Dear design office,

We sell home cleaning appliances and want a corded window cleaning robot for people who can't reach their upper panes safely. It wets and wipes upright, framed windows from either side in dry weather. We plan 30,000 a year.

Unplugged, it may measure 330 x 160 x 80 mm and weigh 1.3 kg with water. It must clean right up to frames that stand 50 mm off the glass; the last bit in each corner may be done by hand. One pass over a square metre should take no more than 3 minutes. It carries 50 ml of water and must spray whichever way it is heading.

It runs from our 24 V, 72 W adapter, which has a 5.5 x 2.5 mm barrel plug. If the mains fails, it must stay on the glass for at least 15 minutes and still hold twice its own weight against sliding. A 4 mm nylon safety rope ties to it, and the anchor must stand a jerk of 380 N.

The owner starts it with one button or a remote control, which must also work from the other side of the pane. Cloths come off and go on by hand, without tools.

We are a plastics moulder with a small metal shop. Our largest stamping press gives 45 tonnes, and assembly is by hand with screwdrivers and arbor presses.

Kind regards,
Product management

---

**What holding on and climbing ask**

I plan for 1,114 g and 50 g of water, 1.16 kg or 11.4 N. Suction must press the robot on the glass hard enough that friction carries this. I take a friction of 0.5 for damp cloth, which must be tested. Twice the weight then needs 46 N of pressing force on battery power. The other heavy load is the rope's 380 N.

**Two turning pads, not belts**

A belt crawler that fills 330 x 160 mm would keep a chamber of about 280 x 110 mm inside its cloth border. At 3 kPa that gives 92 N, so it would hold well, and it would reach into corners. But its belts run on wet glass, and their motors wipe nothing.

Two round pads wipe and walk with the same two motors. One pad wipes, and its drag swings the body about the other; then they change over. I choose pads of 145 mm on centres 150 mm apart, 295 mm over all. Drag torque grows with the cube of the diameter: pads of 160 mm would need a third more, some 0.2 A, which uses up the adapter's 3 A.

Each pad is sucked down over a circle of about 115 mm. At 3 kPa that is 31 N a pad, 62 N in all.

**Why the pivot is driven too**

A pad bears on a ring of about 60 mm radius, so it takes 0.5 x 31.2 N x 0.060 m = 0.94 N m to turn. Climbing with the body level takes 11.4 N x 0.075 m = 0.86 N m for the weight, and about 0.34 to draw the wiping pad along. Even with the pivot turning freely, 0.94 faces 1.20 and the robot can't climb. So the pivot's motor turns its disc against the body at the rate of the swing, 25 degrees a second. Its pad stands still on the glass and adds the missing 0.26 N m.

**A flat drive over each disc**

Pad and lip seal take 0.97 N m; I rate the drive at 1 N m and 2 N m peak. A 385 brushed motor can't stand upright: can, shaft and tags make 55 mm. Even on the chassis floor, at 23 mm, and under a 2.4 mm shell, that fills the limit of 80 mm with no clearance left. It lies down and drives a worm.

A single-start brass worm turns a 40-tooth acetal wheel, and a 17-tooth bronze pinion turns a 52-tooth acetal gear. The ratio is 40 x 52 / 17 = 122. At an estimated 55 % efficiency, 1 N m asks 15 mN m of a motor that stalls at 48. The wheel's teeth bear about 21 N. A ball bearing at the worm's free end takes its thrust both ways.

The disc shaft is 6 mm stainless steel in two 686 bearings, 12 mm apart. At 1 N m the gear pushes it sideways with 1,000 / 20.8 / cos 20° = 51 N, which puts 51 x 21 / 12 = 90 N on the upper bearing; the pad's grip on the glass can add some 30. Sintered hubs spread the torque into the moulded disc and gear.

**One fan between the drives**

A fan over each disc would need the place where the gears stand, and a second controller. One fan in the middle draws through a flat duct, only 4.4 mm high inside, and through a 44 mm opening over each disc. The 62 mm impeller runs at 21,000 rpm; its rim does 68 m/s, which should give 3 kPa. A brushless 2306 motor gives the 0.013 N m. Impeller and shroud are glass-filled PBT, welded, and the rotor is balanced. The exhaust cools motors and board and leaves through slots in the floor.

**Spray without a pump**

A pump would need its intake under water in every heading. On upright glass, water always stands against the tank's floor, so a felt mat lies there. A cord in each hose and a stick in each nozzle carry the water on to a piezo mesh. There is one nozzle on each side of the waist, tilted 34 degrees, between the pads. The hoses bend at 16 mm radius so that they don't kink.

**Body, rope and cloth**

A PC-ABS chassis carries drives, fan, spray and battery; an ABS shell closes it from above with six screws. The rope passes round a 4 mm steel pin held at both ends, 9 mm apart: 380 N x 9 / 4 = 855 N mm, or 136 MPa. Each cloth sits on a polypropylene ring that snaps on its disc by hand.

**Made at 30,000 a year**

This volume pays for moulds. The walls of chassis, shell and cover are mostly 2 to 2.8 mm thick, with draft, and slides are kept for places such as the shell's finger recesses. Gearcases are PA6-GF30. The drives' hubs and pinions are sintered, worms and shafts turned, seals pressed in rubber, gaskets and mat die-cut. The steel fan base has about 540 mm of cut edge: x 1.5 mm x 320 MPa = 260 kN, some 26 tonnes, so our press blanks it in one stroke. Motors, bearings, atomisers, cloths, battery, hoses and connectors are bought, and rotor, tank and boards come finished.

**Power and leads**

In work the fan takes 1.55 A, the discs 1.0, and spray, charger and logic 0.25: 2.8 A of the adapter's 3. When the mains fails, discs and spray stop and a 14.8 V, 650 mAh pack runs the fan. Keyed leads run from the main board, and none crosses a turning joint. The atomisers' plugs are of another series than the disc motors', so they can't be swapped. The remote is a 433 MHz radio, since infrared would need a clear view.

**Building and opening it**

Both drives are built on the bench and screwed to the duct cover, which goes into the chassis from above. Fan, nozzles, tank, hoses, battery and board follow the same way. Then come shell and cover, and last the discs and pads from below. For service, the pads snap off, one screw frees each disc, and the six shell screws can be reached.

**Check against the brief**

The finer felt asked for below isn't in the model that follows yet, and it holds up the release.

- Volume: met; the processes suit 30,000 a year.
- Size: met, 295 x 145 x 71 mm over the pile, of 330 x 160 x 80.
- Mass: met, 1.16 kg with water, of 1.3.
- Frames: the body clears those of 50 mm at the sides and the inlet's end, since the pads stand out furthest. At the other end the 4 mm rope must turn up in the 5 mm between shell and frame, which is to be tested. A straight adapter plug would touch deeper reveals first at its end. Round pads leave at least 30 mm in each corner, measured on the diagonal. Wiping right up to the frame isn't shown: the cloth's roll meets the glass only 61 mm from the axis, 11 mm inside the pad's edge, and the pile must reach the rest. If a trial leaves a strip, the pad needs longer pile low on its rim.
- Speed: a 30 degree step moves the middle 39 mm in 1.2 s. In lanes of 250 mm that is 2.1 minutes a square metre, which leaves 0.9 of the 3 allowed for turning at the frames; whether that is enough is to be tested.
- Water: met by 1.4 ml, to be tested. About 1,627 mm² x 31.6 mm is 51.4 ml brim-full; the shelf under the outlets adds 0.8, and the felt and the floor's lip take about as much away. An inner wall 1 mm farther from the gearcase would cost 57 x 1 x 31.6 mm, or 1.8 ml, and miss the 50 by 0.4.
- Spray in every heading: missed when the robot stands aslant with little water left. The farther nozzle is then up to 145 mm above the water, and the felt can lift it only 143. With the body upright or level the lift is about 105 mm. There I estimate 0.11 ml a minute from a cord against 0.12 used; the stick's store covers the difference, which is to be tested. Mat, cords and sticks need a finer felt that lifts well over 145 mm; whether it still passes 0.12 ml a minute has to be tested.
- Adapter: its 5.5 x 2.5 mm plug fits the inlet. By estimate the robot keeps within 3 A, with only 0.2 A to spare in normal running, so the currents must be measured. At its 2 N m peak a disc takes 1.35 A instead of 0.7, which would bring the sum to 3.45 A. So the controller keeps the sum within 3 A by pausing the charger and slowing the disc. Once fan, pivot disc, spray and logic have had their share, 3 - 1.55 - 0.3 - 0.1 = 1.05 A are left for it; the torque left is to be tested.
- Mains failure: 9.6 Wh at 29 W gives 20 minutes, so 15 is met until the pack has lost a quarter of its charge. A weaker pack would drop the robot sooner, so the controller gauges it and refuses to start below 8 Wh, a tenth over the 29 W x 0.25 h = 7.3 Wh needed; the 29 W is to be tested. That can mean almost four hours' charging first, and a worn pack must be replaced. At 2.6 kPa the pads press with 54 N and hold 27 N, 2.4 times the weight: enough, if friction reaches 0.5 and the fan its 2.6 kPa. Both are to be tested.
- Rope: met by the pin, whose 136 MPa compare with the 235 or so at which even mild steel yields; chassis and shell are to be tested with the jerk.
- Button and remote: one button is fitted, and a bought 433 MHz fob with two keys, paired with its robot, comes in the box; its range through coated panes is to be tested.
- Cloth change: by hand, at about 20 N, to be tested.
- Press: met, with 26 of 45 tonnes.
- Assembly with hand tools: met, but only with bought-in work. Impeller and tank need an ultrasonic welder, the boards, the atomisers and the tags of disc motors and inlet soldering, and the rotor a balancing machine. So rotor, tank and boards come finished from suppliers, and disc motors, atomisers and inlet with their leads on, at a cost still to be worked out. The inlet's leads come with bare crimps, which pass through its nut before the plug's housing is pushed on.

The weakest point is grip while climbing. The pivot pad alone then carries about 13.7 N of the 15.6 it can hold, besides its torque, so soapy glass may make it slip. The hanging lead and rope pull too, and less than 1.9 N is left for them, since the torque takes its share of the grip. This stays open: friction and that pull must be measured before release, and if they leave too little, the robot needs a cloth with more grip or a stronger fan. Either also makes the discs harder to turn, and the adapter has hardly any current left for that.  It grips and drives alike on either side of the window, but nothing protects the robot from rain, so it is for the brief's dry weather only.

design.py (build123d, millimetres) builds the pieces and their assembly, and ends with product, the parts list, where each made piece names the folder of its shop programs. Its other words: bodies: what moves as one, the first standing still; joins: how the copies of a body hold; joints: a tree, each at 0 in the pose drawn; holds_by: the pair that keeps a setting, or hand, or load; stops: copies that meet at the end of a range; couples: gears, screws, belts and cables; followers: pushed along until they touch; cables: drawn only; order: each copy with the way it comes from, and how far; show: about six seconds of the product at work; yearly: how many are made in a year; spec: the ratings, loads, sizes and flows of such a product; drives: what moves each axis; tools: tool points with their payload. Part 1 of 3:

FILE: design.py
"""Twin-disc window cleaning robot. The glass is z = 0, the body lies along y, the power inlet is at -y."""

import math

from build123d import *
from build123d import SkipClean


# ---- Axes
DISC_Y = 75  # each disc from the fan, which stands in the middle
PAD_D = 145  # over the pile

# ---- Skin. A plan is two end circles joined by two hollow arcs: (z, end radius, half the waist)
END_Y = 74
FLOOR_Z, SEAM_Z, TOP_Z = 20, 35, 71
BAND = [(FLOOR_Z, 66.6, 60.7), (SEAM_Z, 68.5, 62.5)]
FLANK = [BAND[1], (52, 66, 57), (73, 62, 47)]
CROWN_R = 1300  # the top is one arc along the body
PLATEAU_R = 49.5
COVE_R = (54, 59, 66)  # the hollow shoulder: angle from the tip, then its depth under the crown at these radii
COVE = [(0, 5, 8.5, 11.9), (25, 4.7, 7.9, 10.6), (50, 3.9, 6, 7.1), (70, 3.2, 4.3, 4.5), (88, 2.2, 2.5, 2.2), (104, 0.4, 0.2, 0), (116, -1.3, -1.5, -1.6)]
GRIP = [(0, 68.7), (22, 68.5), (45, 67.9), (46.6, 66.8), (46, 64.9), (39.5, 60.2), (30, 54.8), (16, 50.3), (0, 48.6)]  # half the finger recess's rim: y, z
GRIP_DEEP, GRIP_APEX = 3, (18, 66.5)  # its walls run toward this x and z
OVAL = (40.5, 93.5, 3)  # top cover: half width, half length, fullness
PANEL = (33.2, 35.4, 2.7)
PANEL_Z, PANEL_T = 69.6, 1.4
PANEL_BLEND = [(69.3, -0.5), (70.3, 1.1), (70.85, 2.7), (71.1, 4.6)]  # the cover rolls down to the panel: z, and how far outside it
BUTTON_D, BUTTON_Z, BUTTON_TRAVEL = 23.5, 70.5, 0.25
BUTTON_FLANGE = (26.7, 1)  # across, thick
BUTTON_LIFT = 0.4  # between flange and panel, so that no tolerance holds the switch pressed
BUTTON_FLANGE_Z = PANEL_Z - PANEL_T - BUTTON_LIFT - BUTTON_FLANGE[1]
INLET_AT, INLET_TILT = (0, -132.5, 56.2), 40
SHELL_WALL, FLANK_WALL, CHASSIS_WALL, COVER_WALL = 2.4, 2.8, 2.8, 2
DRAFT = 1
DECK_Z = FLOOR_Z + CHASSIS_WALL  # the chassis floor's upper face
COVE_BLEND = [(-4, 0, 0.4), (-2, 0.02, 0.1), (0, 0.13, 0)]  # inside the shell: from the plateau's rim, share of the shoulder's first depth, lift
SPLIT_GAP = 0.15  # round cover, panel and button

# ---- Shell and chassis fittings
TOWERS = [*[((s * 35, t * 120), 45) for t in (1, -1) for s in (1, -1)], ((43, 22), 58), ((-43, -22), 58)]  # place, height
TOWER_ROOF, GATE_PAD = 2, (4, 1.6)
GATE_TAB, GATE_ROOM = (1, 4, 1.2), 1  # cover and panel are gated into a tab under their edge: thick, wide, high; the room round it in the piece below
GATE_FLAT = 0.6  # on the button's flange: the gate's vestige stays clear of the guide
HOOKS = [(36, 48), (27, 72)]  # the cover's snap hooks, four of each
HOOK_W, HOOK_T, HOOK_DROP, HOOK_BARB = 6, 1, 8, 0.4
HOOK_RAMP = 0.05  # the barb's holding face is all but square
ROPE_Y, ROPE_Z = 133, 27  # anchor for a 4 mm safety rope: the pin, and the top of its boss
ROPE_WAY_R, ROPE_WAY_Z, ROPE_CHEEK_R = 9, 23.5, 2.5  # a round-backed channel turns the rope's end about the pin and out again
ROPE_PIN_Z, ROPE_PIN_L = 21.4, 30
PILOT_29, PILOT_22, CLEAR_29, CLEAR_22 = 2.3, 1.75, 3.2, 2.4  # holes for the thread-forming screws
BOSS_29, BOSS_22 = 6.2, 4.8
PILOT_END_Z = FLOOR_Z + 0.9

# ---- Air path
THROAT_D = 44  # through disc and floor
DUCT_W, DUCT_WALL, DUCT_TOP_Z = 49.6, 1.8, 29
DUCT_ROOF_Z = DUCT_TOP_Z - DUCT_WALL
DUCT_GASKET_T, DUCT_GASKET_SET = 1.5, 1
DUCT_EAR, DUCT_EAR_Z = (8, 31), 30.9  # from a disc's axis
FAN_FEET, DUCT_FOOT_W = [(33, 30.5), (-39.5, 22), (-33, -30.5), (39.5, -22)], 12
FAN_D, FAN_BASE_Z, FAN_BASE_T, FAN_WALL = 76, 30.5, 1.5, 1.6
FAN_GASKET, FAN_GASKET_Z = (33, 47, 2), 29.2  # bore, outside, thickness
SPIGOT_Z = 33.6  # the washers stop here, with the grommets' flanges squeezed by 14 %
IMPELLER_D, IMPELLER_EYE, BLADES, VANES = 62, 24, 9, 8  # 68 m/s at 21,000 rpm give 3 kPa
SHROUD_Z, BLADE_Z, BACKPLATE_Z, IMPELLER_Z, FAN_ROOF_Z = 32.6, 33.7, 37.8, 39.2, 39.8
GROOVE, GROOVE_W, BLADE_T = 0.3, 1.1, 1.2  # locates a blade that is welded
BLADE_ROOT_R = 0.7
IMPELLER_HUB, IMPELLER_HUB_NECK = (3.98, 7, 6), (6, 1.3)  # knurled brass, moulded in: bore, outside, length; its neck, across and long
IMPELLER_HUB_Z = IMPELLER_Z - IMPELLER_HUB[2]
FAN_POSTS = [(34.4 * math.cos(math.radians(a)), 34.4 * math.sin(math.radians(a))) for a in (15, 195, 105, 285)]  # two screws, two pegs
SEAL_BORE, SEAL_BODY, SEAL_SEAT = 50, (2, 1.8), 1  # lip seal; its body, wide and high; the height of the spigot that centres it
SEAL_LIP_R, SEAL_LIP_T, SEAL_PRELOAD = 31, 0.9, 0.4  # the lip points outward, so that the suction closes it: 1.5 N in all, and 0.03 N m of drag
SEAL_Z, SEAL_FACE_R = 16.8, 35  # the disc's face, on which the lip runs
TAP_AT, TAP_TOP_Z, TAP_D = (-19, -51), 51.5, 8.2  # pressure tap: a rigid chimney, which the sensor's nipple enters through an O-ring
TAP_SEAT, TAP_BORE = (5.4, 48.7), 3.8  # the O-ring's seat: across, floor

# ---- Fan motor: brushless outrunner 2306, four M3 holes on a 16 mm circle, plain ground shaft
BELL_D, BELL_H, STATOR_D, STATOR_H, FAN_MOTOR_BASE_D, FAN_MOTOR_PCD = 29, 18.3, 23, 6, 24.9, 16
FAN_SHAFT_D, FAN_SHAFT_L = 4, 7
FAN_MOTOR_Z = IMPELLER_Z + BELL_H
FAN_TOP_Z = FAN_MOTOR_Z + 1.8

# ---- Disc drive, about the far disc's axis
MOTOR_D, MOTOR_L, MOTOR_CAP, MOTOR_TABS, MOTOR_TAB_X = 27.7, 37.8, 5.5, 5, 9.1  # 385 can
MOTOR_SHAFT_D, MOTOR_SHAFT_L, MOTOR_BOSS_D, MOTOR_SCREW_X = 2.3, 12, 10, 8
WORM_MODULE, WORM_D, WHEEL_TEETH, WHEEL_W = 0.8, 7.8, 40, 6  # at 1 N m: 21 N on the teeth, 13 MPa at their roots, 2.1 m/s of sliding in grease
SPUR_MODULE, PINION_TEETH, GEAR_TEETH, GEAR_W = 0.8, 17, 52, 8
RATIO = WHEEL_TEETH * GEAR_TEETH / PINION_TEETH
THINNING = 0.1  # off each tooth: the backlash outlasts 0.1 of centre distance and the acetal's growth when warm
LEAD_ANGLE = math.degrees(math.asin(WORM_MODULE / WORM_D))  # 5.9
WORM_LEAD = round(math.pi * WORM_MODULE / math.cos(math.radians(LEAD_ANGLE)), 2)
WHEEL_D = WHEEL_TEETH * WORM_MODULE / math.cos(math.radians(LEAD_ANGLE))
PINION_ANGLE = 138
SPUR_CENTRES = SPUR_MODULE * (PINION_TEETH + GEAR_TEETH) / 2
PINION_AT = (SPUR_CENTRES * math.cos(math.radians(PINION_ANGLE)), SPUR_CENTRES * math.sin(math.radians(PINION_ANGLE)))
WORM_X, WORM_Z, MOTOR_Y = PINION_AT[0] - (WHEEL_D + WORM_D) / 2, 37, -1
WORM_Y = MOTOR_Y + 2.5  # where the worm's hub begins
WORM_HUB_D, WORM_BORE, WORM_THREAD, WORM_SHOULDER, WORM_L = 5.4, (2.28, 10), (10, 24), (4.2, 28.2), 33.8
WORM_CLIP = (1.9, 0.55)  # groove for a DIN 6799 clip: shoulder and clip pass the thrust of either way to the bearing
WORM_PILOT, WORM_JOURNAL_D = (2.1, 11), 3
WORM_TIP_D, WORM_ROOT_D = WORM_D + 2 * WORM_MODULE, WORM_D - 2.5 * WORM_MODULE
WORM_MESH = PINION_AT[1] - WORM_Y - WHEEL_D / 2 * math.radians((PINION_ANGLE - 180) % (360 / WHEEL_TEETH))  # a groove faces a tooth of the wheel here
WORM_GROOVE = WORM_LEAD / 2 - 2.5 * WORM_MODULE * math.tan(math.radians(20))  # width at the root
WHEEL_Z, GEAR_Z, PINION_HEX, PINION_BORE = WORM_Z - WHEEL_W / 2, 41, 7, 3.06
PIN_Z = 30
CASE_FLOOR_Z, CASE_RIM_Z, CASE_WALL, CASE_R = 31, 34, 1.7, 24.3
CASE_CORNERS = [(-54, -0.7), (0, -0.7), (13.5, 20.1), (-13, 38), (-47, 38), (-54, 31)]
MOTOR_WALL_W, MOTOR_WALL_T, MOTOR_WALL_Z = 22, 2.2, 44  # the screws enter the can by 2.8 of the 3 that it allows
MOTOR_WALL_LEAN = 3  # of its ends and of the lid's notch over it, where the lid's mould shuts off
CASE_SCREWS = [(15 * math.cos(math.radians(a)), 15 * math.sin(math.radians(a))) for a in (60, 220, 320)]
CASE_FOOT = (-57.3, 17)
LID_SCREWS = [(0, -27), (19.1, 19.1), (-22, 40.7), (-56.7, 6)]
LID_TOP_Z, LID_EAR_T, LID_EDGE_R = 51.5, 2, 1.5 * CASE_WALL
TUBE_D = 17.6
BEARING_686, BEARING_693 = (6, 8.2, 13, 5), (3, 4.6, 8, 4)  # bore, inner ring, outside, width
CRADLE_WALL, CRADLE_GAP = 1.5, 6  # the worm's bearing lies between two lips, which touch only its outer ring
BEARING_Z = (21.5, 33.5)
SHAFT_D, SHAFT_FLATS, SHAFT_Z, COLLAR_D, COLLAR_Z, SHAFT_TOP_Z = 6, 4.6, 10.2, 7.6, 18.5, 49  # a square at each end
SHAFT_GROOVE = (5, 38.8, 39.55)  # for a DIN 6799 clip
SHAFT_TAP, SHAFT_DRILL = 9, 11.5
HUB_L, HUB_END, HUB_HEX, HUB_PLAY, HUB_BOSS_D = 8.5, (9, 1.5), 12, 0.1, 17  # steel, moulded into gear and disc: its hexagon puts 15 MPa on the acetal at 2 N m, and its square takes the shaft as sintered
HUB_Z, GEAR_HUB_Z = COLLAR_Z - HUB_L, SHAFT_TOP_Z - HUB_L
ORING_Z = DUCT_TOP_Z - 1.15

# ---- Disc, ring and pad
DISC_R, DISC_RIM_Z, RING_R, RING_Z, RING_TOP_Z, RING_WALL = 55, 11.5, 65, 4, 12, 1.8
LUGS, LUG_R, LUG_W, LUG_RAMP, LUG_FLANK = 60, 54.05, 2.7, 1.2, 1.2  # pointed teeth on ring and disc turn the ring home from any angle
CATCHES, CATCH_W, CATCH_SLOT, CATCH_DEEP, CATCH_FACE = 6, 5, 1.2, 0.55, 50  # each on a free arm of 10 N/mm: the ring peels off with about 20 N
SPOKE_COUNT = 6
SPOKES = [(THROAT_D / 2 + 3, 2.4), (DISC_R - 1, 1.2)]  # reach, thickness: stout where they carry the torque across the throat, thin where they only back the cloth
PAD_TOP_Z, PAD_ROLL_R = 16.4, 61.4
PAD_STRETCH = 1.5  # by which the hem is smaller than its ring
PILE_ROWS, PILE_SECTORS, PILE_TUFTS = (-48, -30, -12, 6, 24, 42, 60, 78), 20, 8  # the pile: rows round the rim, tufts in each sector of a row

# ---- Spray
NOZZLE_X, NOZZLE_TIP_Z, NOZZLE_W, NOZZLE_SLOPE = (41, 58), 8.1, 19, 34
NOZZLE_TOP_Z, NOZZLE_LID_T, NOZZLE_EAR = 30, 1.5, (50, 14.5)
NOZZLE_BOSS_Z, NOZZLE_LID_Z = NOZZLE_TOP_Z - NOZZLE_LID_T, NOZZLE_TOP_Z + NOZZLE_LID_T  # under and over the ears of body and lid
NOZZLE_WALL, NOZZLE_FLOOR, NOZZLE_ALONG, NOZZLE_WINDOW = 1.4, 1.6, 12, 9
NOZZLE_CORNER_R = NOZZLE_WALL / 2  # inside the body; the lid's spigot and the atomiser's seat are rounded to suit
NOZZLE_WELL = (5.3, 6.8)  # the lid's tube, whose foot presses the atomiser's seat: inner and outer radius
ATOMISER_D, ATOMISER_T = 13.8, 0.6
SEAT_D, SEAT_BORE, SEAT_LIP, SEAT_SQUEEZE = 15.2, 10.4, 0.9, 0.4  # it wraps the atomiser's rim, and is squeezed by 22 % when the lid meets the body
SEAT_H = 2 * SEAT_LIP + ATOMISER_T
MESH_DEEP, WELL_DEEP = NOZZLE_FLOOR + SEAT_LIP + ATOMISER_T, NOZZLE_FLOOR + SEAT_H - SEAT_SQUEEZE  # behind the sloping face
LEAD_WAY = (55.3, 6.4, 1.7)  # the corner in which the atomiser's leads rise, and the width of their groove
TANK_CORNERS = [(27, 50), (58.3, 50), (61.6, 67), (61.6, 85), (57.5, 99), (49, 110), (27, 110)]  # holds 50 ml
TANK_Z, TANK_TOP_Z, TANK_WALL, SHELF_Y, SHELF_Z = 24.4, 57.5, 1.5, 39.5, 31
TANK_EDGE_R = 1.5 * TANK_WALL  # round the roof, which leaves half a wall's radius inside
TANK_FLOOR_Z = DECK_Z + 0.1  # it hangs by its ears, so the weld's tolerance strains nothing
TANK_BARBS, TANK_EARS = [(42.3, 44.8), (32.7, 44.8)], [(51.6, 45.2), (22.2, 102.5)]
DIRECTOR = (0.6, 0.35)  # the energy director on the tank's floor, wide and high
MAT_Z = TANK_Z - DIRECTOR[1]
# On upright glass the water always stands against the tank's floor. A mat there, a cord in each hose and a stick in each nozzle make one wick to each mesh.
MAT_T, MAT_PEGS, CORD_D, WICK_D, WICK_PRESS = 2, [(38, 58), (44, 100)], 3, 8, 0.3
WICK_TOP_Z, MAT_HOLE = NOZZLE_TOP_Z - 1.5, 3
FILLER_Y, FILLER_Z, FILLER_BORE = 75, 29.6, 7
FILLER_WELL, FILLER_WALL = (68.5, 102), 1.2  # a closed well in the band: it keeps spills outside, shows the level and gives a finger room under the flap
FLAP_Y, FLAP_H, FLAP_T, TETHER_Y, TETHER_D = (58.5, 90), 9.6, 1.6, 62.5, 2.6  # the plug's flap lies along the band, and a stud tethers it
VENT_D = 1  # in the plug: air follows the water that is sprayed, and surface tension keeps the rest in
BARB_L, BARB_BORE, HOSE_D, HOSE_BORE = 5.5, 4, 8, 5
HOSE_BEND = 2 * HOSE_D  # so that no hose kinks onto its cord
HOSE_Z = NOZZLE_LID_Z + BARB_L + HOSE_BEND + 0.5  # the bends begin above the nipples

# ---- Electrics
BATTERY, BATTERY_AT, BATTERY_PAD = (26, 52, 25), (-44, -70, DECK_Z + 1.5), (22, 44, 2)
BOARD_X, BOARD_Y, BOARD_Z, BOARD_T = 43, (-100, -34), 56, 1.6
BOARD_SCREWS = [(-13, -59), (13, -59), (-13, -91), (28, -97)]
KEY_BOARD_X, KEY_BOARD_Y, KEY_BOARD_Z, KEY_SCREW_X, KEY_WIRE_Y = 24.5, (-21.5, 12), 61.6, 20, -19
SWITCH_H = 4.3
PITCH, SOCKET_DEEP, PLUG_END, PLUG_WIRE_Z = 2.5, 9.2, 11, 2.9  # JST XH, side entry
SOCKET_Y, SOCKET_X = BOARD_Y[1] - SOCKET_DEEP, BOARD_X - SOCKET_DEEP
SOCKETS = {  # poles, middle of the pin row, turn (0: the mouth looks toward -y). Inlet and battery have two poles for plus and two for minus
    "inlet": (4, SOCKET_X, -88, 90), "far motor": (2, -20, SOCKET_Y, 180), "near motor": (2, 29, SOCKET_Y, 180),
    "battery": (5, -SOCKET_X, -88, -90), "keys": (6, 15, SOCKET_Y, 180)}
SPRAY_PITCH, SPRAY_SOCKET_DEEP, SPRAY_PLUG_END, SPRAY_WIRE_Z, SPRAY_PIN_HOLE = 2, 6.25, 8.25, 2.4, 0.75  # JST PH, side entry: it mates with no motor's lead
SPRAY_SOCKETS = [Pos(x, BOARD_Y[1] - SPRAY_SOCKET_DEEP, BOARD_Z + BOARD_T) * Rot(0, 0, 180) for x in (37.8, -31)]  # right, left
FAN_SOCKET = Pos(-2, SOCKET_Y, BOARD_Z + BOARD_T) * Rot(0, 0, 180)  # Molex Micro-Fit 3.0, three poles, side entry
FAN_PITCH, FAN_SOCKET_DEEP, FAN_SOCKET_H, FAN_PEG, FAN_PLUG_END = 3, 8.92, 4.37, (3, -4.32), 16.3
INLET_HOLE, INLET_PANEL = 8.1, 3.6  # the wall under the inlet's nut

UP = (Align.CENTER, Align.CENTER, Align.MIN)
DOWN = (Align.CENTER, Align.CENTER, Align.MAX)
DRIVES = [Pos(0, -DISC_Y) * Rot(0, 0, 180), Pos(0, DISC_Y)]  # near, far
SIDES = [Rot(0, 0, 0), Rot(0, 0, 180)]  # the nozzles at +x and -x
INLET = Pos(INLET_AT) * Rot(INLET_TILT, 0, 0)
SLOPE = math.radians(NOZZLE_SLOPE)
NOZZLE_FACE = Plane((NOZZLE_X[0] + NOZZLE_ALONG * math.cos(SLOPE), 0, NOZZLE_TIP_Z + NOZZLE_ALONG * math.sin(SLOPE)),
                    x_dir=(math.cos(SLOPE), 0, math.sin(SLOPE)), z_dir=(math.sin(SLOPE), 0, -math.cos(SLOPE)))
NOZZLE_BARB_X = NOZZLE_FACE.offset(-WELL_DEEP).origin.X


# ---- Features that many pieces share
def turned(profile, at=(0, 0)):
    """A profile of (radius, z), revolved about the upright through at."""
    return Solid.revolve(Face(Wire.make_polygon([(r, 0, z) for r, z in profile])), 360, Axis.Z).translate((*at, 0))


def rod(at, z0, z1, d):
    return turned([(0, z0), (d / 2, z0), (d / 2, z1), (0, z1)], at)


def post(at, root, tip, d, draft=DRAFT):
    """A drafted boss or core, d across at its tip."""
    return turned([(0, root), (d / 2 + abs(tip - root) * math.tan(math.radians(draft)), root), (d / 2, tip), (0, tip)], at)


def pilot(at, mouth, end, d, lead=0.4, draft=0):
    """A cored hole with a lead-in, d across at half its depth."""
    taper = abs(end - mouth) / 2 * math.tan(math.radians(draft))
    return turned([(0, mouth), (d / 2 + taper + lead, mouth), (d / 2 + taper, mouth + math.copysign(lead, end - mouth)), (d / 2 - taper, end), (0, end)], at)


def rib(x0, x1, y0, y1, root, tip, draft=DRAFT):
    """A drafted block, of the given size at its tip."""
    rim = lambda z, g: Wire.make_polygon([(x0 - g, y0 - g, z), (x1 + g, y0 - g, z), (x1 + g, y1 + g, z), (x0 - g, y1 + g, z)])
    return Solid.make_loft([rim(root, abs(tip - root) * math.tan(math.radians(draft))), rim(tip, 0)], ruled=True)


def rounded(room, radius, mouth):
    """A pocket with all corners round but those of its mouth: 0 if that is its lowest face, -1 if its highest."""
    rim = room.faces().sort_by(Axis.Z)[mouth].edges()
    return room.fillet(radius, [edge for edge in room.edges() if edge not in rim])


def barb(at, z):
    """A tapered nipple, which stretches the hose by a sixth."""
    r = HOSE_BORE / 2
    return turned([(0, z), (r + 0.7, z), (r + 0.65, z + 0.5), (r + 0.46, z + 0.5), (r + 0.41, z + BARB_L - 0.5), (r + 0.1, z + BARB_L), (0, z + BARB_L)], at)


def on_drives(spots):
    """Places given from a disc's axis, for both drives."""
    return [tuple((drive * Pos(*spot)).position)[:2] for drive in DRIVES for spot in spots]


def teeth(module, count, pitch_d, z, turn=0):
    """The outline of involute teeth at 20 degrees, the first on +x."""
    pitch, base = pitch_d / 2, pitch_d / 2 * math.cos(math.radians(20))
    tip, root = pitch + module, pitch - 1.25 * module
    involute = lambda r: math.tan(a := math.acos(base / r)) - a
    half = lambda r: math.pi / 2 / count - THINNING / 2 / pitch + involute(pitch) - involute(max(r, base))
    foot, edges = max(base, root), []
    for k in range(count):
        at = lambda r, a: Vector(r, 0, z).rotate(Axis.Z, math.degrees(a) + turn + k * 360 / count)
        for s in (-1, 1):
            edges.append(Edge.make_three_point_arc(*[at(r, s * half(r)) for r in (foot, (foot + tip) / 2, tip)]))
            if root < foot:
                edges.append(Edge.make_line(at(root, s * half(root)), at(foot, s * half(root))))
        edges.append(Edge.make_line(at(tip, -half(tip)), at(tip, half(tip))))
        edges.append(Edge.make_line(at(root, half(root)), at(root, 2 * math.pi / count - half(root))))
    return Wire.combine(edges)[0]


def flatted_bore(z0, z1, play):
    """The disc shaft's square, with a lead-in at each end."""
    with BuildPart() as bore:
        with BuildSketch(Plane.XY.offset(z0)):
            Circle((SHAFT_D + play) / 2)
            Rectangle(SHAFT_FLATS + play, SHAFT_FLATS + play, mode=Mode.INTERSECT)
        extrude(amount=z1 - z0)
        for z, way in ((z0 + 0.3, -1), (z1 - 0.3, 1)):
            for level, wider in ((z, play), (z + 0.3 * way, play + 0.6)):
                with BuildSketch(Plane.XY.offset(level)):
                    Circle((SHAFT_D + wider) / 2)
                    Rectangle(SHAFT_FLATS + wider, SHAFT_FLATS + wider, mode=Mode.INTERSECT)
            loft(ruled=True)
    return bore.part


# ---- The skin
def plan(z, end_r, waist, inset=0):
    hollow = (END_Y ** 2 / (end_r - waist) - end_r - waist) / 2
    share = (end_r - inset) / (end_r + hollow)
    x, y = share * (waist + hollow), END_Y * (1 - share)
    corners = [(x, -y, z), (x, y, z), (-x, y, z), (-x, -y, z)]
    middles = [(waist - inset, 0, z), (0, END_Y + end_r - inset, z), (inset - waist, 0, z), (0, inset - END_Y - end_r, z)]
    return Wire([Edge.make_three_point_arc(corners[k], middles[k], corners[(k + 1) % 4]) for k in range(4)])


def band(z0, z1, inset=0):
    """The chassis's outside between two heights."""
    row = lambda z: [a + (b - a) * (z - FLOOR_Z) / (SEAM_Z - FLOOR_Z) for a, b in zip(*BAND)]
    return Solid.make_loft([plan(*row(z), inset) for z in (z0, z1)], ruled=True)


def flank(inset=0):
    return Solid.make_loft([plan(*row, inset) for row in FLANK])


def crown(y):
    return TOP_Z - CROWN_R + math.sqrt(CROWN_R ** 2 - y ** 2)


def above_crown(drop=0):
    """All that lies over the crown, lowered by drop."""
    with BuildPart() as sky:
        with BuildSketch(Plane.YZ):
            with BuildLine():
                arc = ThreePointArc((-190, crown(190) - drop), (0, TOP_Z - drop), (190, crown(190) - drop))
                Polyline(arc @ 1, (190, 120), (-190, 120), arc @ 0)
            make_face()
        extrude(amount=110, both=True)
    return sky.part


def coves(inset=0, blended=False):
    """What the two hollow shoulders take away; blended: they roll into the plateau without a crease."""
    sections = []
    for angle, *deep in [(-row[0], *row[1:]) for row in COVE[:0:-1]] + COVE:
        sin, cos = math.sin(math.radians(angle)), math.cos(math.radians(angle))
        rim = min(deep[0], 0)
        radii = [PLATEAU_R - 2, PLATEAU_R, *COVE_R, 72]
        depths = [rim - max(0.7 * deep[0], 1.2), rim, *deep, deep[2] + 0.45 * (deep[2] - deep[1])]
        if blended:
            radii[:2] = [PLATEAU_R + out for out, _, _ in COVE_BLEND]
            depths[:2] = [rim + share * max(deep[0], 0) - lift for _, share, lift in COVE_BLEND]
        curve = [Vector((r - 0.6 * inset) * sin, END_Y + (r - 0.6 * inset) * cos, crown(END_Y + r * cos) - d - inset) for r, d in zip(radii, depths)]
        back = [curve[-1], *[Vector(p.X, p.Y, 80) for p in (curve[-1], curve[0])], curve[0]]
        sections.append(Wire([Edge.make_spline(curve, parameters=radii), *[Edge.make_line(a, b) for a, b in zip(back, back[1:])]]))
    cove = Solid.make_loft(sections)
    return [cove, cove.rotate(Axis.Z, 180)]


def grip_cone(grow=0, reach=66):
    """The walls of the finger recess on +x, carried on outward."""
    apex, rays = Vector(GRIP_APEX[0], 0, GRIP_APEX[1]), []
    rim = [Vector(-GRIP[1][0], GRIP[1][1]), *map(Vector, GRIP), Vector(-GRIP[-2][0], GRIP[-2][1])]
    for before, point, after in zip(rim, rim[1:], rim[2:]):
        y, z, _ = point + ((point - before).normalized() + (after - point).normalized()).normalized().rotate(Axis.Z, 90) * 1.3 * grow
        lean = (z - SEAM_Z) / (TOP_Z - SEAM_Z)
        x = FLANK[0][2] - 9.4 * lean - 4.9 * lean ** 2 + y ** 2 * (1.1 + 1.4 * lean + lean ** 2) / 1000  # the flank there
        rays.append((Vector(x, y, z) - apex) / (x - apex.X))
    sections = []
    for x in (38, reach):
        points = [apex + ray * (x - apex.X) for ray in rays]
        others = [Vector(p.X, -p.Y, p.Z) for p in points]
        lip, bowl = Edge.make_spline(others[2:0:-1] + points[:3]), Edge.make_spline(points[4:] + others[-2:3:-1])
        sections.append(Wire([lip, Edge.make_three_point_arc(*points[2:5]), bowl, Edge.make_three_point_arc(*others[4:1:-1])]))
    return Solid.make_loft(sections, ruled=True)


def grips(inset=0):
    """What the two finger recesses take away."""
    recess = grip_cone(inset) - flank(GRIP_DEEP + inset)
    return [recess, recess.rotate(Axis.Z, 180)]


def squircle(shape, z, grow=0):
    a, b, full = shape
    turns = [math.radians(t) for t in (10, 25, 45, 65, 80)]
    middle = [((a + grow) * math.cos(t) ** (2 / full), (b + grow) * math.sin(t) ** (2 / full), z) for t in turns]
    quarter = Edge.make_spline([(a + grow, 0, z), *middle, (0, b + grow, z)], [(0, 1, 0), (-1, 0, 0)])
    return Wire([quarter, quarter.mirror(Plane.YZ), quarter.rotate(Axis.Z, 180), quarter.mirror(Plane.XZ)])


def squircle_block(shape, z0, z1, grow=0, grow_top=None):
    return Solid.make_loft([squircle(shape, z0, grow), squircle(shape, z1, grow if grow_top is None else grow_top)], ruled=True)


def skin(top=0, side=0, corner=0):
    """The white body, or the room inside walls of these thicknesses, rounded where the shoulders meet flank and plateau."""
    with BuildPart() as body:
        add(flank(side))
        add(coves(top, corner > 0), mode=Mode.SUBTRACT)
        if corner:
            fillet(body.edges().filter_by(lambda edge: abs((edge @ 0.5).Y) > END_Y + PLATEAU_R and (edge @ 0.5).Z > SEAM_Z + 1), corner)
        for cutter in [above_crown(top), *grips(side)]:
            add(cutter, mode=Mode.SUBTRACT)
    return body.part


def hook_places():
    return [Pos(s * x, t * y) * Rot(0, 0, 90 - 90 * s) for x, y in HOOKS for s in (1, -1) for t in (1, -1)]


def gate_tab(edge, under):
    """Hangs under an edge at +x, flush with it."""
    thick, wide, high = GATE_TAB
    return rib(edge - thick, edge + 1, -wide / 2, wide / 2, under + 0.1, under - high, 5).split(Plane.YZ.offset(edge - 0.01), keep=Keep.BOTTOM)


def gate_room(start, end, seat):
    """A notch through the seat on which the cover or the panel lies, for its tab."""
    half = GATE_TAB[1] / 2 + GATE_ROOM
    return rib(start, end, -half, half, seat - 3, seat + 0.2, 5)


def cover_gate_room():
    return gate_room(HOOKS[0][0] - 0.5, OVAL[0] + GATE_ROOM, TOP_Z - COVER_WALL)


def panel_gate_room():
    return gate_room(PANEL[0] - 4.5, PANEL[0] + 3, PANEL_Z - PANEL_T).rotate(Axis.Z, 180)


def rope_way(z0, z1, r, draft, flare=True):
    """A U about the rope's pin, open toward the far end, r wide on each side at z0."""
    def outline(z, r):
        y, cheek = END_Y + BAND[0][1] - 2.2, ROPE_CHEEK_R
        back = Edge.make_three_point_arc((-r, ROPE_Y, z), (0, ROPE_Y - r, z), (r, ROPE_Y, z))
        if flare:
            arc = Edge.make_tangent_arc((r, y, z), (0, 1, 0), (r + cheek, y + cheek, z))
            side = [Edge.make_line((r, ROPE_Y, z), arc @ 0), arc, Edge.make_line(arc @ 1, (r + cheek, 200, z))]
        else:
            side = [Edge.make_line((r, ROPE_Y, z), (r, 200, z))]
        end = side[-1] @ 1
        return Wire([back, *side, Edge.make_line(end, (-end.X, end.Y, z)), *[edge.mirror(Plane.YZ) for edge in side[::-1]]])
    return Solid.make_loft([outline(z0, r), outline(z1, r + abs(z1 - z0) * math.tan(math.radians(draft)))], ruled=True)


def shell_blank():
    """As moulded: the inlet's slanted hole is drilled afterwards."""
    ledge = COVER_WALL + 2
    with BuildPart() as room:
        add(skin(SHELL_WALL, FLANK_WALL, FLANK_WALL / 2))
        with BuildPart(mode=Mode.SUBTRACT):  # the ledge under the cover
            add(squircle_block(OVAL, 58, 75, 2))
            add(rib(-56, 56, -34, 34, 75, 58))
            add(above_crown(ledge), mode=Mode.INTERSECT)
        add([post(at, 75, z, BOSS_29, 0.6) for at, z in TOWERS], mode=Mode.SUBTRACT)
        add([post((0, ROPE_Y), 65, SEAM_Z + 1, 7, 0.6), rib(-0.9, 0.9, ROPE_Y, ROPE_Y + 12, 65, SEAM_Z + 1, 0.6)], mode=Mode.SUBTRACT)  # a web leads the rope's pull into the end wall
        add(rope_way(SEAM_Z + 0.1, 65, ROPE_WAY_R + 1.3, 0.6, False) - rope_way(SEAM_Z + 0.1, 65, ROPE_WAY_R + 0.2, -0.6, False), mode=Mode.SUBTRACT)  # shuts the rope out of the housing
        add([Pos(0, ROPE_Y) * Rot(0, 0, -60 * k) * rib(2, ROPE_WAY_R + 0.7, -0.5, 0.5, 65, SEAM_Z + 1, 0.6) for k in (0.25, 1.5, 2.75)], mode=Mode.SUBTRACT)  # and keeps its end down
        add(INLET * turned([(0, -INLET_PANEL), (6.2, -INLET_PANEL), (9.5, -0.8), (0, -0.8)]), mode=Mode.SUBTRACT)
        press_z = BATTERY_AT[2] + BATTERY[2] + 1.4
        add([rib(-54, -46, y - 0.55, y + 0.55, 75, press_z, 0.6) for y in (-58, -78)], mode=Mode.SUBTRACT)  # hold the battery down
    with BuildPart() as shell:
        add(skin())
        add(room.part, mode=Mode.SUBTRACT)
        with BuildPart():  # the tongue that stands in the chassis
            add(band(SEAM_Z - 2, SEAM_Z, 1.25))
            add(Solid.make_loft([plan(z, *BAND[1][1:], inset) for z, inset in ((SEAM_Z - 2, 2.65), (SEAM_Z, 2.7))], ruled=True), mode=Mode.SUBTRACT)
            gap = ROPE_WAY_R + ROPE_CHEEK_R
            add([rib(-gap, gap, ROPE_Y, 200, SEAM_Z - 2, SEAM_Z, 5), rib(45, 100, FILLER_WELL[0] - 0.5, FILLER_WELL[1] + 0.5, SEAM_Z - 2, SEAM_Z, 5)], mode=Mode.SUBTRACT)  # for rope and filler
        add(rib(-GATE_PAD[0] / 2, GATE_PAD[0] / 2, END_Y + BAND[1][1] - 1, END_Y + BAND[1][1] + 0.05, SEAM_Z, SEAM_Z + GATE_PAD[1]))  # where the gate is cut
        add(squircle_block(OVAL, 58, 75) & above_crown(COVER_WALL), mode=Mode.SUBTRACT)
        with BuildSketch(Plane.XY.offset(58)):
            for x, y in HOOKS:
                RectangleRounded(2 * x, 2 * y + HOOK_W + 8, 3.5)
            RectangleRounded(32, 174, 5)
        extrude(amount=17, mode=Mode.SUBTRACT)
        add(cover_gate_room(), mode=Mode.SUBTRACT)
        for place in hook_places():  # a catch for each hook
            z = crown(place.position.Y)
            add(place * rib(0.1, 1.7, -HOOK_W / 2, HOOK_W / 2, z - ledge + 0.6, z - HOOK_DROP, 1.5))
        add([pilot(at, z, z + 10.3, PILOT_29, draft=0.6) for at, z in TOWERS], mode=Mode.SUBTRACT)
        add(pilot((0, ROPE_Y), SEAM_Z + 1, ROPE_PIN_Z + ROPE_PIN_L + 0.6, 4.25, 0.5, 0.6), mode=Mode.SUBTRACT)  # its end keeps the pin in
        add(INLET * turned([(0, 0), (4.8, 0), (7, 2), (0, 2)]), mode=Mode.SUBTRACT)  # the inlet's seat
    return shell.part


def make_shell():
    with BuildPart() as shell:
        add(shell_blank())
        add(INLET * rod((0, 0), -INLET_PANEL - 2, 2, INLET_HOLE), mode=Mode.SUBTRACT)
    return shell.part


def make_top_cover():
    seat_z = PANEL_Z - PANEL_T
    with BuildPart() as cover:
        add(squircle_block(OVAL, 58, 75, -SPLIT_GAP - 0.1))
        add(above_crown(COVER_WALL), mode=Mode.INTERSECT)
        add(squircle_block(PANEL, seat_z - 1.6, TOP_Z, 1.7, 2.6))
        add(gate_tab(OVAL[0] - SPLIT_GAP - 0.1, TOP_Z - COVER_WALL))
        for place in hook_places():
            z = crown(place.position.Y)
            catch, back = z - HOOK_DROP - 0.05, -HOOK_T - 0.05
            with BuildPart() as hook:
                with BuildSketch(Plane(place * Plane.XZ.location)):
                    Polygon((back - 0.15, z - 1), (back, catch - 2), (-0.25, catch - 2), (HOOK_BARB + 0.1, catch - 0.6), (HOOK_BARB + 0.1, catch - HOOK_RAMP), (-0.05, catch + 0.1), (-0.05, z - 1), align=None)
                extrude(amount=HOOK_W, both=True)
                add(place * rib(-3, 3, 0.3 - HOOK_W / 2, HOOK_W / 2 - 0.3, z, catch - 2.2), mode=Mode.INTERSECT)
        add(above_crown(), mode=Mode.SUBTRACT)
        add(squircle_block(PANEL, seat_z, PANEL_Z + 0.5, SPLIT_GAP - 0.05, SPLIT_GAP), mode=Mode.SUBTRACT)
        add(Solid.make_loft([squircle(PANEL, *row) for row in PANEL_BLEND]), mode=Mode.SUBTRACT)
        add([squircle_block(PANEL, 60, TOP_Z, -4), panel_gate_room()], mode=Mode.SUBTRACT)
    return cover.part


def make_panel():
    under = PANEL_Z - PANEL_T
    bosses = [(KEY_SCREW_X, 0), (-KEY_SCREW_X, 0)]
    with BuildPart() as panel:
        add(squircle_block(PANEL, under, PANEL_Z, 0, -0.05))
        add(gate_tab(PANEL[0], under).rotate(Axis.Z, 180))
        add([post(at, under, KEY_BOARD_Z + BOARD_T, BOSS_22 - 0.4) for at in bosses])
        add(turned([(13.5, under), (13.6, under - 2), (14.5, under - 2), (14.6, under)]))  # guides the button's flange
        add(rib(-0.7, 0.7, 12.3, 13.8, under, under - 2))  # keeps the button from turning
        add([pilot(at, KEY_BOARD_Z + BOARD_T, under + 0.4, PILOT_22, 0.3) for at in bosses], mode=Mode.SUBTRACT)
        add(pilot((0, 0), under, PANEL_Z, BUTTON_D + 2 * SPLIT_GAP, 0.3), mode=Mode.SUBTRACT)
    return panel.part


def make_button():
    under, r, flange, low = BUTTON_FLANGE_Z + BUTTON_FLANGE[1], BUTTON_D / 2, BUTTON_FLANGE[0] / 2, BUTTON_FLANGE_Z
    stem_z = KEY_BOARD_Z + BOARD_T + SWITCH_H
    with BuildPart() as button:
        add(turned([(0, BUTTON_Z), (r - 0.05, BUTTON_Z), (r, under), (flange, under), (flange, low), (r - 1.3, low), (r - 1.4, BUTTON_Z - 1.5), (1.3, BUTTON_Z - 1.5), (1.2, stem_z), (0, stem_z)]))
        fillet(button.edges().group_by(Axis.Z)[-1], 0.5)
        with Locations((0, 13.6, under)):
            Box(1.8, 3, 4, mode=Mode.SUBTRACT)
        split(bisect_by=Plane.YZ.offset(flange - GATE_FLAT), keep=Keep.BOTTOM)
        with BuildSketch(Plane.XY.offset(BUTTON_Z)):  # the sunk ring and bar that a finger finds
            SlotArc(Edge.make_circle(7.2, start_angle=115, end_angle=425), 1)
            with Locations((0, 5.5)):
                SlotOverall(6, 1, rotation=90)
        extrude(amount=-0.3, mode=Mode.SUBTRACT)
    return button.part


def filler_prism(inset, draft, top=SEAM_Z - 0.1):
    """The outline of the filler's well, drawn out along x and narrowing by draft. Its ends lean, so that the chassis's mould shuts off cleanly."""
    with BuildPart() as prism:
        for x in (50, 75):
            less = inset + (x - 50) * math.tan(math.radians(draft))
            (y0, y1), low = FILLER_WELL, TANK_Z - 0.1 + less
            lean = (top - less - low) * math.tan(math.radians(3))
            with BuildSketch(Plane.YZ.offset(x)) as outline:
                Polygon((y0 + less + 0.5, low), (y1 - less - 0.5, low), (y1 - less - 0.5 + lean, top - less), (y0 + less + 0.5 - lean, top - less), align=None)
                fillet(outline.vertices().group_by(Axis.Y)[0], 2.5 - less)
        loft(ruled=True)
    return prism.part


def band_notches():
    """For the rope at the far end, the filler's well and the plug's tether."""
    r = TETHER_D / 2
    with BuildPart() as tether:
        with BuildSketch(Plane.YZ.offset(60)):
            with BuildLine():
                arc = ThreePointArc((TETHER_Y - r, FILLER_Z), (TETHER_Y, FILLER_Z - r), (TETHER_Y + r, FILLER_Z))
                Polyline(arc @ 1, (TETHER_Y + r + 0.25, SEAM_Z), (TETHER_Y - r - 0.25, SEAM_Z), arc @ 0)
            make_face()
        extrude(amount=15)
    return [rope_way(ROPE_WAY_Z, SEAM_Z, ROPE_WAY_R, 2), filler_prism(0.1, 0, SEAM_Z + 0.1), tether.part]


def make_chassis():
    nozzle_ears = [(s * NOZZLE_EAR[0], t * NOZZLE_EAR[1]) for s in (1, -1) for t in (1, -1)]
    bosses = [(at, DUCT_ROOF_Z) for at in FAN_FEET + on_drives([DUCT_EAR])] + [(at, DUCT_TOP_Z) for at in on_drives([CASE_FOOT])] + [(at, SHELF_Z - TANK_WALL) for at in TANK_EARS]
    with BuildPart() as chassis:
        add(band(FLOOR_Z, SEAM_Z))
        fillet(chassis.edges().group_by(Axis.Z)[0], 1)
        with BuildPart(mode=Mode.SUBTRACT) as tray:
            add(band(DECK_Z, SEAM_Z, CHASSIS_WALL))
            fillet(tray.edges().group_by(Axis.Z)[0], 1.2)
        add(band(SEAM_Z - 2.2, SEAM_Z, 1.1), mode=Mode.SUBTRACT)
        add([post(at, DECK_Z, z, 9.6) for at, z in TOWERS])
        for (x, y), _ in TOWERS[:4]:  # gussets tie the end towers to the band
            heart = (0, math.copysign(END_Y, y))
            add(Pos(heart) * Rot(0, 0, math.degrees(math.atan2(y - heart[1], x))) * rib(60, BAND[0][1] - 1, -0.7, 0.7, DECK_Z, SEAM_Z - 3))
        add([post(at, DECK_Z, z, BOSS_29) for at, z in bosses])
        add([post(at, DECK_Z, NOZZLE_BOSS_Z, BOSS_22) for at in nozzle_ears])
        add(post((0, 0), FLOOR_Z, FLOOR_Z - SEAL_SEAT, 4, 10))  # where the sprue is cut
        add(rope_way(SEAM_Z - 0.1, DECK_Z, ROPE_WAY_R + 1.7, DRAFT, False) & band(DECK_Z, SEAM_Z, 0.9))  # leads the rope round its pin
        (x, y, _), (wide, long, _) = BATTERY_AT, BATTERY
        for s in (1, -1):  # the battery's pocket
            a, b = x + s * (wide / 2 + 1.1), y + s * (long / 2 + 1.1)
            add([rib(a - 0.65, a + 0.65, y - 14, y + 14, DECK_Z, 33), rib(x - 7, x + 7, b - 0.65, b + 0.65, DECK_Z, 33)])
        for drive in DRIVES:
            with BuildPart():  # a cradle under each motor
                add(drive * rib(WORM_X - 10, WORM_X + 10, MOTOR_Y - 26, MOTOR_Y - 24.6, DECK_Z, 27))
                add(drive * Pos(WORM_X, MOTOR_Y - 25, WORM_Z) * Rot(90, 0, 0) * rod((0, 0), -5, 5, MOTOR_D + 0.2), mode=Mode.SUBTRACT)
            r = SEAL_BORE / 2  # the lip seal's spigot
            add(drive * turned([(r - 1.4, FLOOR_Z), (r - 1.3, FLOOR_Z - SEAL_SEAT), (r - 0.3, FLOOR_Z - SEAL_SEAT), (r, FLOOR_Z)]))
        add([post(at, FLOOR_Z, z - TOWER_ROOF, 6.4) for at, z in TOWERS], mode=Mode.SUBTRACT)
        add([pilot(at, z - TOWER_ROOF, z, CLEAR_29, 0.3) for at, z in TOWERS], mode=Mode.SUBTRACT)
        add([pilot(at, z, PILOT_END_Z, PILOT_29) for at, z in bosses], mode=Mode.SUBTRACT)
        add([pilot(at, NOZZLE_BOSS_Z, PILOT_END_Z + 0.4, PILOT_22, 0.3) for at in nozzle_ears], mode=Mode.SUBTRACT)
        add(band_notches(), mode=Mode.SUBTRACT)
        add(post((0, ROPE_Y), ROPE_WAY_Z, ROPE_Z, 8.2))
        add(pilot((0, ROPE_Y), ROPE_Z, ROPE_PIN_Z, 3.96), mode=Mode.SUBTRACT)
        with BuildSketch(Plane.XY.offset(FLOOR_Z)):
            with Locations((0, DISC_Y), (0, -DISC_Y)):
                Circle(THROAT_D / 2)
            with Locations((34, 0), (-34, 0)):  # exhaust slots
                with GridLocations(4, 0, 3, 1):
                    SlotOverall(28, 2.2, rotation=90)
            with Locations((0, 117), (0, -117)):
                with GridLocations(4.5, 0, 9, 1):
                    SlotOverall(9, 2.2, rotation=90)
        extrude(amount=CHASSIS_WALL, mode=Mode.SUBTRACT)
        with BuildSketch(Plane.XY.offset(FLOOR_Z)):  # a window for each nozzle
            with Locations((sum(NOZZLE_X) / 2, 0), (-sum(NOZZLE_X) / 2, 0)):
                Rectangle(NOZZLE_X[1] - NOZZLE_X[0] + 0.3, NOZZLE_W + 0.4)
        extrude(amount=NOZZLE_TOP_Z - FLOOR_Z, mode=Mode.SUBTRACT)
    return chassis.part


# ---- Air path
def make_duct_cover():
    ears = on_drives([DUCT_EAR])
    with BuildPart() as duct:
        with BuildSketch(Plane.XY.offset(DUCT_ROOF_Z)):
            SlotCenterToCenter(2 * DISC_Y, DUCT_W, rotation=90)
            for foot in FAN_FEET:
                SlotCenterPoint((foot[0] / 2, foot[1] / 2), foot, DUCT_FOOT_W)
            for x, y in ears:
                SlotCenterPoint((x, y - math.copysign(5, y)), (x, y), 8)
        extrude(amount=DUCT_WALL)
        with BuildSketch(Plane.XY.offset(DUCT_ROOF_Z)):
            SlotCenterToCenter(2 * DISC_Y, DUCT_W, rotation=90)
            SlotCenterToCenter(2 * DISC_Y, DUCT_W - 2 * DUCT_WALL, rotation=90, mode=Mode.SUBTRACT)
        extrude(amount=DECK_Z + DUCT_GASKET_SET - DUCT_ROOF_Z, taper=DRAFT)
        add(post((0, 0), DUCT_TOP_Z, FAN_GASKET_Z, FAN_GASKET[1] + 1))
        add([post(at, DUCT_TOP_Z, SPIGOT_Z, 5.05) for at in FAN_FEET])
        add([post(at, DUCT_TOP_Z, DUCT_EAR_Z, 6.4) for at in ears])
        add(post(TAP_AT, DUCT_TOP_Z, TAP_TOP_Z, TAP_D, 0.6))
        for at in on_drives([(0, 0)]):  # the gearcase's tube passes here, in an O-ring
            add(post(at, DUCT_ROOF_Z, ORING_Z - 1.3, 23.6))
            add([rod(at, DECK_Z, DUCT_TOP_Z, TUBE_D + 0.2), pilot(at, DUCT_TOP_Z, ORING_Z, 21.4, 0.3)], mode=Mode.SUBTRACT)
        add(rod((0, 0), DECK_Z, SPIGOT_Z, FAN_GASKET[0] - 1), mode=Mode.SUBTRACT)
        add([post(at, SPIGOT_Z, DUCT_ROOF_Z, CLEAR_29 - 0.2, 0.6) for at in FAN_FEET + ears + on_drives(CASE_SCREWS)], mode=Mode.SUBTRACT)
        add([post(TAP_AT, DUCT_ROOF_Z, TAP_SEAT[1], TAP_BORE), pilot(TAP_AT, TAP_TOP_Z, TAP_SEAT[1], TAP_SEAT[0], 0.7)], mode=Mode.SUBTRACT)
    return duct.part


def make_duct_gasket():
    with BuildPart() as gasket:
        with BuildSketch():
            SlotCenterToCenter(2 * DISC_Y, DUCT_W + 3, rotation=90)
            SlotCenterToCenter(2 * DISC_Y, THROAT_D, rotation=90, mode=Mode.SUBTRACT)
        extrude(amount=DUCT_GASKET_T)
    return gasket.part


def flat_ring(bore, outside, thickness):
    with BuildPart() as ring:
        Cylinder(outside / 2, thickness, align=UP)
        Hole(bore / 2)
    return ring.part


def make_fan_gasket():
    return flat_ring(*FAN_GASKET)


def make_disc_seal():
    """As moulded: the disc lifts the lip by its preload."""
    r, (wide, high), tip = SEAL_BORE / 2, SEAL_BODY, SEAL_Z - SEAL_PRELOAD
    with BuildPart() as seal:
        add(turned([(r, FLOOR_Z), (r + wide, FLOOR_Z), (r + wide, FLOOR_Z - high + SEAL_LIP_T - 0.1), (SEAL_LIP_R + 0.25, tip + SEAL_LIP_T), (SEAL_LIP_R + 0.25, tip), (SEAL_LIP_R - 0.25, tip),
                    (r + wide - 0.6, FLOOR_Z - high), (r, FLOOR_Z - high)]))
    return seal.part


def curved_ribs(stations, count, thickness, z):
    """A ring of blades, each an arc through three (radius, angle)."""
    with BuildSketch(Plane.XY.offset(z)) as ribs:
        for k in range(count):
            SlotArc(Edge.make_three_point_arc(*[Vector(r, 0).rotate(Axis.Z, a + k * 360 / count) for r, a in stations]), thickness)
    return ribs.sketch


def blades(thickness, z):
    return curved_ribs([(IMPELLER_EYE / 2 + 1.6, 0), (22, -36), (IMPELLER_D / 2 - 1.6, -62)], BLADES, thickness, z)


def vanes(thickness, z):
    return curved_ribs([(IMPELLER_D / 2 + 1.7, 0), (34.2, 15), (FAN_D / 2 - 1.7, 28)], VANES, thickness, z)


def make_impeller_hub():
    (bore, outside, long), (neck, wide) = IMPELLER_HUB, IMPELLER_HUB_NECK
    with BuildPart() as hub:
        add(turned([(bore / 2, 0), (outside / 2, 0), (outside / 2, (long - wide) / 2), (neck / 2, (long - wide) / 2), (neck / 2, (long + wide) / 2), (outside / 2, (long + wide) / 2),
                    (outside / 2, long), (bore / 2 + 0.3, long), (bore / 2, long - 0.3)]))
    return hub.part


def impeller_hub_room():
    return make_impeller_hub().translate((0, 0, IMPELLER_HUB_Z)) + rod((0, 0), IMPELLER_HUB_Z, IMPELLER_Z, IMPELLER_HUB_NECK[0] - 0.5)


def make_impeller():
    """With its shroud welded on and its hub pressed on the motor, it is balanced to G6.3 by nicks in the rim, which are left out"""
    with BuildPart() as impeller:
        add(turned([(0, IMPELLER_HUB_Z), (4.9, IMPELLER_HUB_Z), (5.2, BACKPLATE_Z - 1), (8, BACKPLATE_Z), (IMPELLER_D / 2, BACKPLATE_Z), (IMPELLER_D / 2, IMPELLER_Z), (0, IMPELLER_Z)]))
        extrude(blades(BLADE_T, BACKPLATE_Z), amount=BLADE_Z - BACKPLATE_Z, taper=DRAFT)
        roots = impeller.edges().filter_by_position(Axis.Z, BACKPLATE_Z - 0.01, BACKPLATE_Z + 0.01).filter_by(lambda edge: not edge.is_closed)
        fillet(roots, BLADE_ROOT_R)
        add(impeller_hub_room(), mode=Mode.SUBTRACT)
    return impeller.part


def make_impeller_shroud():
    eye, top = IMPELLER_EYE / 2, BLADE_Z + GROOVE
    with BuildPart() as shroud:
        add(turned([(eye, FAN_BASE_Z - 0.6), (eye + 1.1, FAN_BASE_Z - 0.6), (eye + 1.2, SHROUD_Z), (IMPELLER_D / 2, SHROUD_Z), (IMPELLER_D / 2, top), (eye + 0.6, top), (eye + 0.1, top - 0.6)]))
        extrude(blades(GROOVE_W, BLADE_Z), amount=GROOVE, mode=Mode.SUBTRACT)
    return shroud.part

def fan_base_outline():
    with BuildSketch() as outline:
        Circle(FAN_D / 2)
        for foot in FAN_FEET:
            SlotCenterPoint((foot[0] / 2, foot[1] / 2), foot, 12.6)
        fillet(outline.vertices().filter_by(lambda v: abs(math.hypot(v.X, v.Y) - FAN_D / 2) < 0.01 and abs(v.Y) > 1), 2)
    return outline.sketch


FAN_BASE_HOLES = [((0, 0), IMPELLER_EYE + 3.4)] + [(at, 8) for at in FAN_FEET] + [(at, CLEAR_22) for at in FAN_POSTS]


def make_fan_base():
    with BuildPart() as base:
        extrude(fan_base_outline(), amount=FAN_BASE_T)
        for at, d in FAN_BASE_HOLES:
            with Locations(at):
                Hole(d / 2)
    return base.part


def fan_lead_notch():
    return rib(-4.5, 4.5, -20, -11.6, FAN_TOP_Z, FAN_MOTOR_Z - 4.5, 3)


def make_fan_housing():
    room, deck, foot = BELL_D / 2 + 1.3, FAN_ROOF_Z + FAN_WALL, FAN_BASE_Z + FAN_BASE_T
    with BuildPart() as housing:
        add(turned([(3.5, FAN_MOTOR_Z), (room, FAN_MOTOR_Z), (room + 0.3, FAN_ROOF_Z), (FAN_D / 2, FAN_ROOF_Z), (FAN_D / 2, deck), (room + 1.1 + FAN_WALL, deck),
                    (room + 0.3 + FAN_WALL, deck + 0.8), (room + FAN_WALL, FAN_TOP_Z - 1), (room + FAN_WALL - 1, FAN_TOP_Z), (3.5, FAN_TOP_Z)]))
        extrude(vanes(1.4, FAN_ROOF_Z), amount=foot - FAN_ROOF_Z, taper=DRAFT)
        add([post(at, FAN_ROOF_Z, foot, BOSS_22 - 0.2) for at in FAN_POSTS])
        add([pilot(at, foot, foot + 6.5, PILOT_22, 0.3) for at in FAN_POSTS[:2]], mode=Mode.SUBTRACT)
        add([post(at, foot, FAN_BASE_Z, CLEAR_22 - 0.3, 3) for at in FAN_POSTS[2:]])
        add([post(at, deck, foot + FAN_WALL, 2) for at in FAN_POSTS[2:]], mode=Mode.SUBTRACT)
        with BuildSketch(Plane.XY.offset(FAN_MOTOR_Z)):
            with PolarLocations(FAN_MOTOR_PCD / 2, 4):
                Circle(1.6)
            with PolarLocations(11.6, 4, 45):  # air for the windings
                Circle(2.6)
        extrude(amount=FAN_TOP_Z - FAN_MOTOR_Z, mode=Mode.SUBTRACT)
        add(fan_lead_notch(), mode=Mode.SUBTRACT)
    return housing.part


# ---- Disc drive
MOTOR = Plane((WORM_X, MOTOR_Y, WORM_Z), x_dir=(1, 0, 0), z_dir=(0, 1, 0)).location  # its z runs along the worm
WORM_BEARING = WORM_Y - MOTOR_Y + WORM_SHOULDER[1]  # from the motor's face


def case_outline(z, inset=0):
    with BuildSketch(Plane.XY.offset(z)) as outline:
        Circle(CASE_R)
        Polygon(*CASE_CORNERS, align=None)
        fillet(outline.vertices().filter_by(lambda v: math.hypot(v.X, v.Y) > CASE_R + 5), 3)
        if inset:
            offset(amount=-inset)
    return outline.sketch


def case_ears(spots, d, z):
    with BuildSketch(Plane.XY.offset(z)) as ears:
        for x, y in spots:
            inward = Vector(1, 0) if x < -50 else Vector(0, -1) if y > 35 else Vector(-x, -y).normalized()
            SlotCenterPoint(Vector(x, y) + inward * 1.5, (x, y), d)
    return ears.sketch


def motor_bores():
    """For the motor's boss and its two screws."""
    r = MOTOR_BOSS_D / 2 + 0.05
    boss = turned([(0, 0), (r + 0.35, 0), (r, 0.35), (r, MOTOR_WALL_T + 0.2), (0, MOTOR_WALL_T + 0.2)])
    return [MOTOR * boss] + [MOTOR * rod((s * MOTOR_SCREW_X, 0), 0, MOTOR_WALL_T + 0.2, 2.8) for s in (1, -1)]


def cradle_slot(d, y0, y1):
    """A U about the worm's axis, open upward, with a lead-in above the bearing."""
    top = WORM_Z + BEARING_693[2] / 2 + 1
    with BuildPart() as slot:
        with BuildSketch(Plane.XZ.offset(-y0)):
            with BuildLine():
                arc = ThreePointArc((WORM_X - d / 2, WORM_Z), (WORM_X, WORM_Z - d / 2), (WORM_X + d / 2, WORM_Z))
                Polyline(arc @ 1, (WORM_X + d / 2 + 0.06, top - 0.5), (WORM_X + d / 2 + 0.4, top), (WORM_X - d / 2 - 0.4, top), (WORM_X - d / 2 - 0.06, top - 0.5), arc @ 0)
            make_face()
        extrude(amount=y0 - y1)
    return slot.part


def make_gearcase():
    low, high = BEARING_Z
    seat, width = BEARING_686[2] / 2 - 0.015, BEARING_686[3]
    front, back, half = MOTOR_Y + WORM_BEARING - 0.03, MOTOR_Y + WORM_BEARING + BEARING_693[3] + 0.03, BEARING_693[2] / 2 + CRADLE_WALL - 0.1
    with BuildPart() as case:
        extrude(case_outline(DUCT_TOP_Z), amount=CASE_RIM_Z - DUCT_TOP_Z, taper=DRAFT)
        extrude(case_ears(LID_SCREWS, 5.6, DUCT_TOP_Z), amount=CASE_RIM_Z - DUCT_TOP_Z, taper=DRAFT)
        extrude(case_ears([CASE_FOOT], 7, DUCT_TOP_Z), amount=CASE_FLOOR_Z - DUCT_TOP_Z)
        extrude(case_outline(CASE_FLOOR_Z, CASE_WALL + 0.1), amount=CASE_RIM_Z - CASE_FLOOR_Z, mode=Mode.SUBTRACT)
        with BuildSketch(Plane.XZ):  # a lip that centres the lid
            Polygon((21.2, CASE_FLOOR_Z), (22.7, CASE_FLOOR_Z), (22.7, CASE_RIM_Z), (22.4, CASE_RIM_Z), (22.2, CASE_RIM_Z + 1.2), (21.3, CASE_RIM_Z + 1.2), align=None)
        revolve(axis=Axis.Z, revolution_arc=-150)
        add([post((0, 0), DUCT_TOP_Z, low, TUBE_D - 0.3), post((0, 0), CASE_FLOOR_Z, high + width, TUBE_D - 0.6)])
        add([post(at, CASE_FLOOR_Z, 38.8, BOSS_29) for at in CASE_SCREWS])
        add(post(PINION_AT, CASE_FLOOR_Z, WHEEL_Z - 0.1, 6.6))
        add(turned([(4.5, CASE_FLOOR_Z), (4.6, WHEEL_Z - 0.15), (5.8, WHEEL_Z - 0.15), (5.9, CASE_FLOOR_Z)], PINION_AT))  # keeps the wheel up on its hexagon
        with BuildPart():  # the motor's wall, square on the motor's side
            add(rib(WORM_X - MOTOR_WALL_W, WORM_X + MOTOR_WALL_W, MOTOR_Y - 1, MOTOR_Y + MOTOR_WALL_T - 0.08, DUCT_TOP_Z, MOTOR_WALL_Z, 0.6))
            add(rib(WORM_X - MOTOR_WALL_W / 2, WORM_X + MOTOR_WALL_W / 2, MOTOR_Y - 2, MOTOR_Y + 2 * MOTOR_WALL_T, DUCT_TOP_Z, MOTOR_WALL_Z, MOTOR_WALL_LEAN), mode=Mode.INTERSECT)
            split(bisect_by=Plane.XZ.offset(-MOTOR_Y), keep=Keep.BOTTOM)
        add(rib(WORM_X - half, WORM_X + half, front - CRADLE_WALL, back + CRADLE_WALL, CASE_FLOOR_Z, WORM_Z + BEARING_693[2] / 2 + 1, 0.6))
        add([cradle_slot(BEARING_693[2] + 0.02, front, back), cradle_slot(CRADLE_GAP, front - CRADLE_WALL - 0.3, back + CRADLE_WALL + 0.3)], mode=Mode.SUBTRACT)
        add(motor_bores(), mode=Mode.SUBTRACT)
        add(turned([(0, low), (seat + 0.4, low), (seat, low + 0.4), (seat, low + width), (5.5, low + width), (5.65, high), (seat, high), (seat, high + width - 0.4), (seat + 0.4, high + width), (0, high + width)]), mode=Mode.SUBTRACT)
        add([pilot(at, DUCT_TOP_Z, 37.4, PILOT_29 + 0.15) for at in CASE_SCREWS], mode=Mode.SUBTRACT)
        add([pilot(at, CASE_RIM_Z, DUCT_TOP_Z, PILOT_22 + 0.1, 0.3) for at in LID_SCREWS], mode=Mode.SUBTRACT)
        add([pilot(PINION_AT, WHEEL_Z - 0.1, PIN_Z, 2.97, 0.3), rod(CASE_FOOT, DUCT_TOP_Z, CASE_FLOOR_Z, CLEAR_29)], mode=Mode.SUBTRACT)
    return case.part


def lid_notch():
    return rib(WORM_X - MOTOR_WALL_W / 2 - 0.15, WORM_X + MOTOR_WALL_W / 2 + 0.15, MOTOR_Y - 2, MOTOR_Y + MOTOR_WALL_T + 0.5, CASE_RIM_Z, MOTOR_WALL_Z + 0.1, MOTOR_WALL_LEAN)


def lid_form(side, top=0):
    """The lid's outside, or what lies so far inside its wall and roof."""
    with BuildPart() as form:
        extrude(case_outline(CASE_RIM_Z, side), amount=LID_TOP_Z - top - CASE_RIM_Z, taper=DRAFT)
        fillet(form.faces().sort_by(Axis.Z)[-1].edges(), LID_EDGE_R - top)
    return form.part
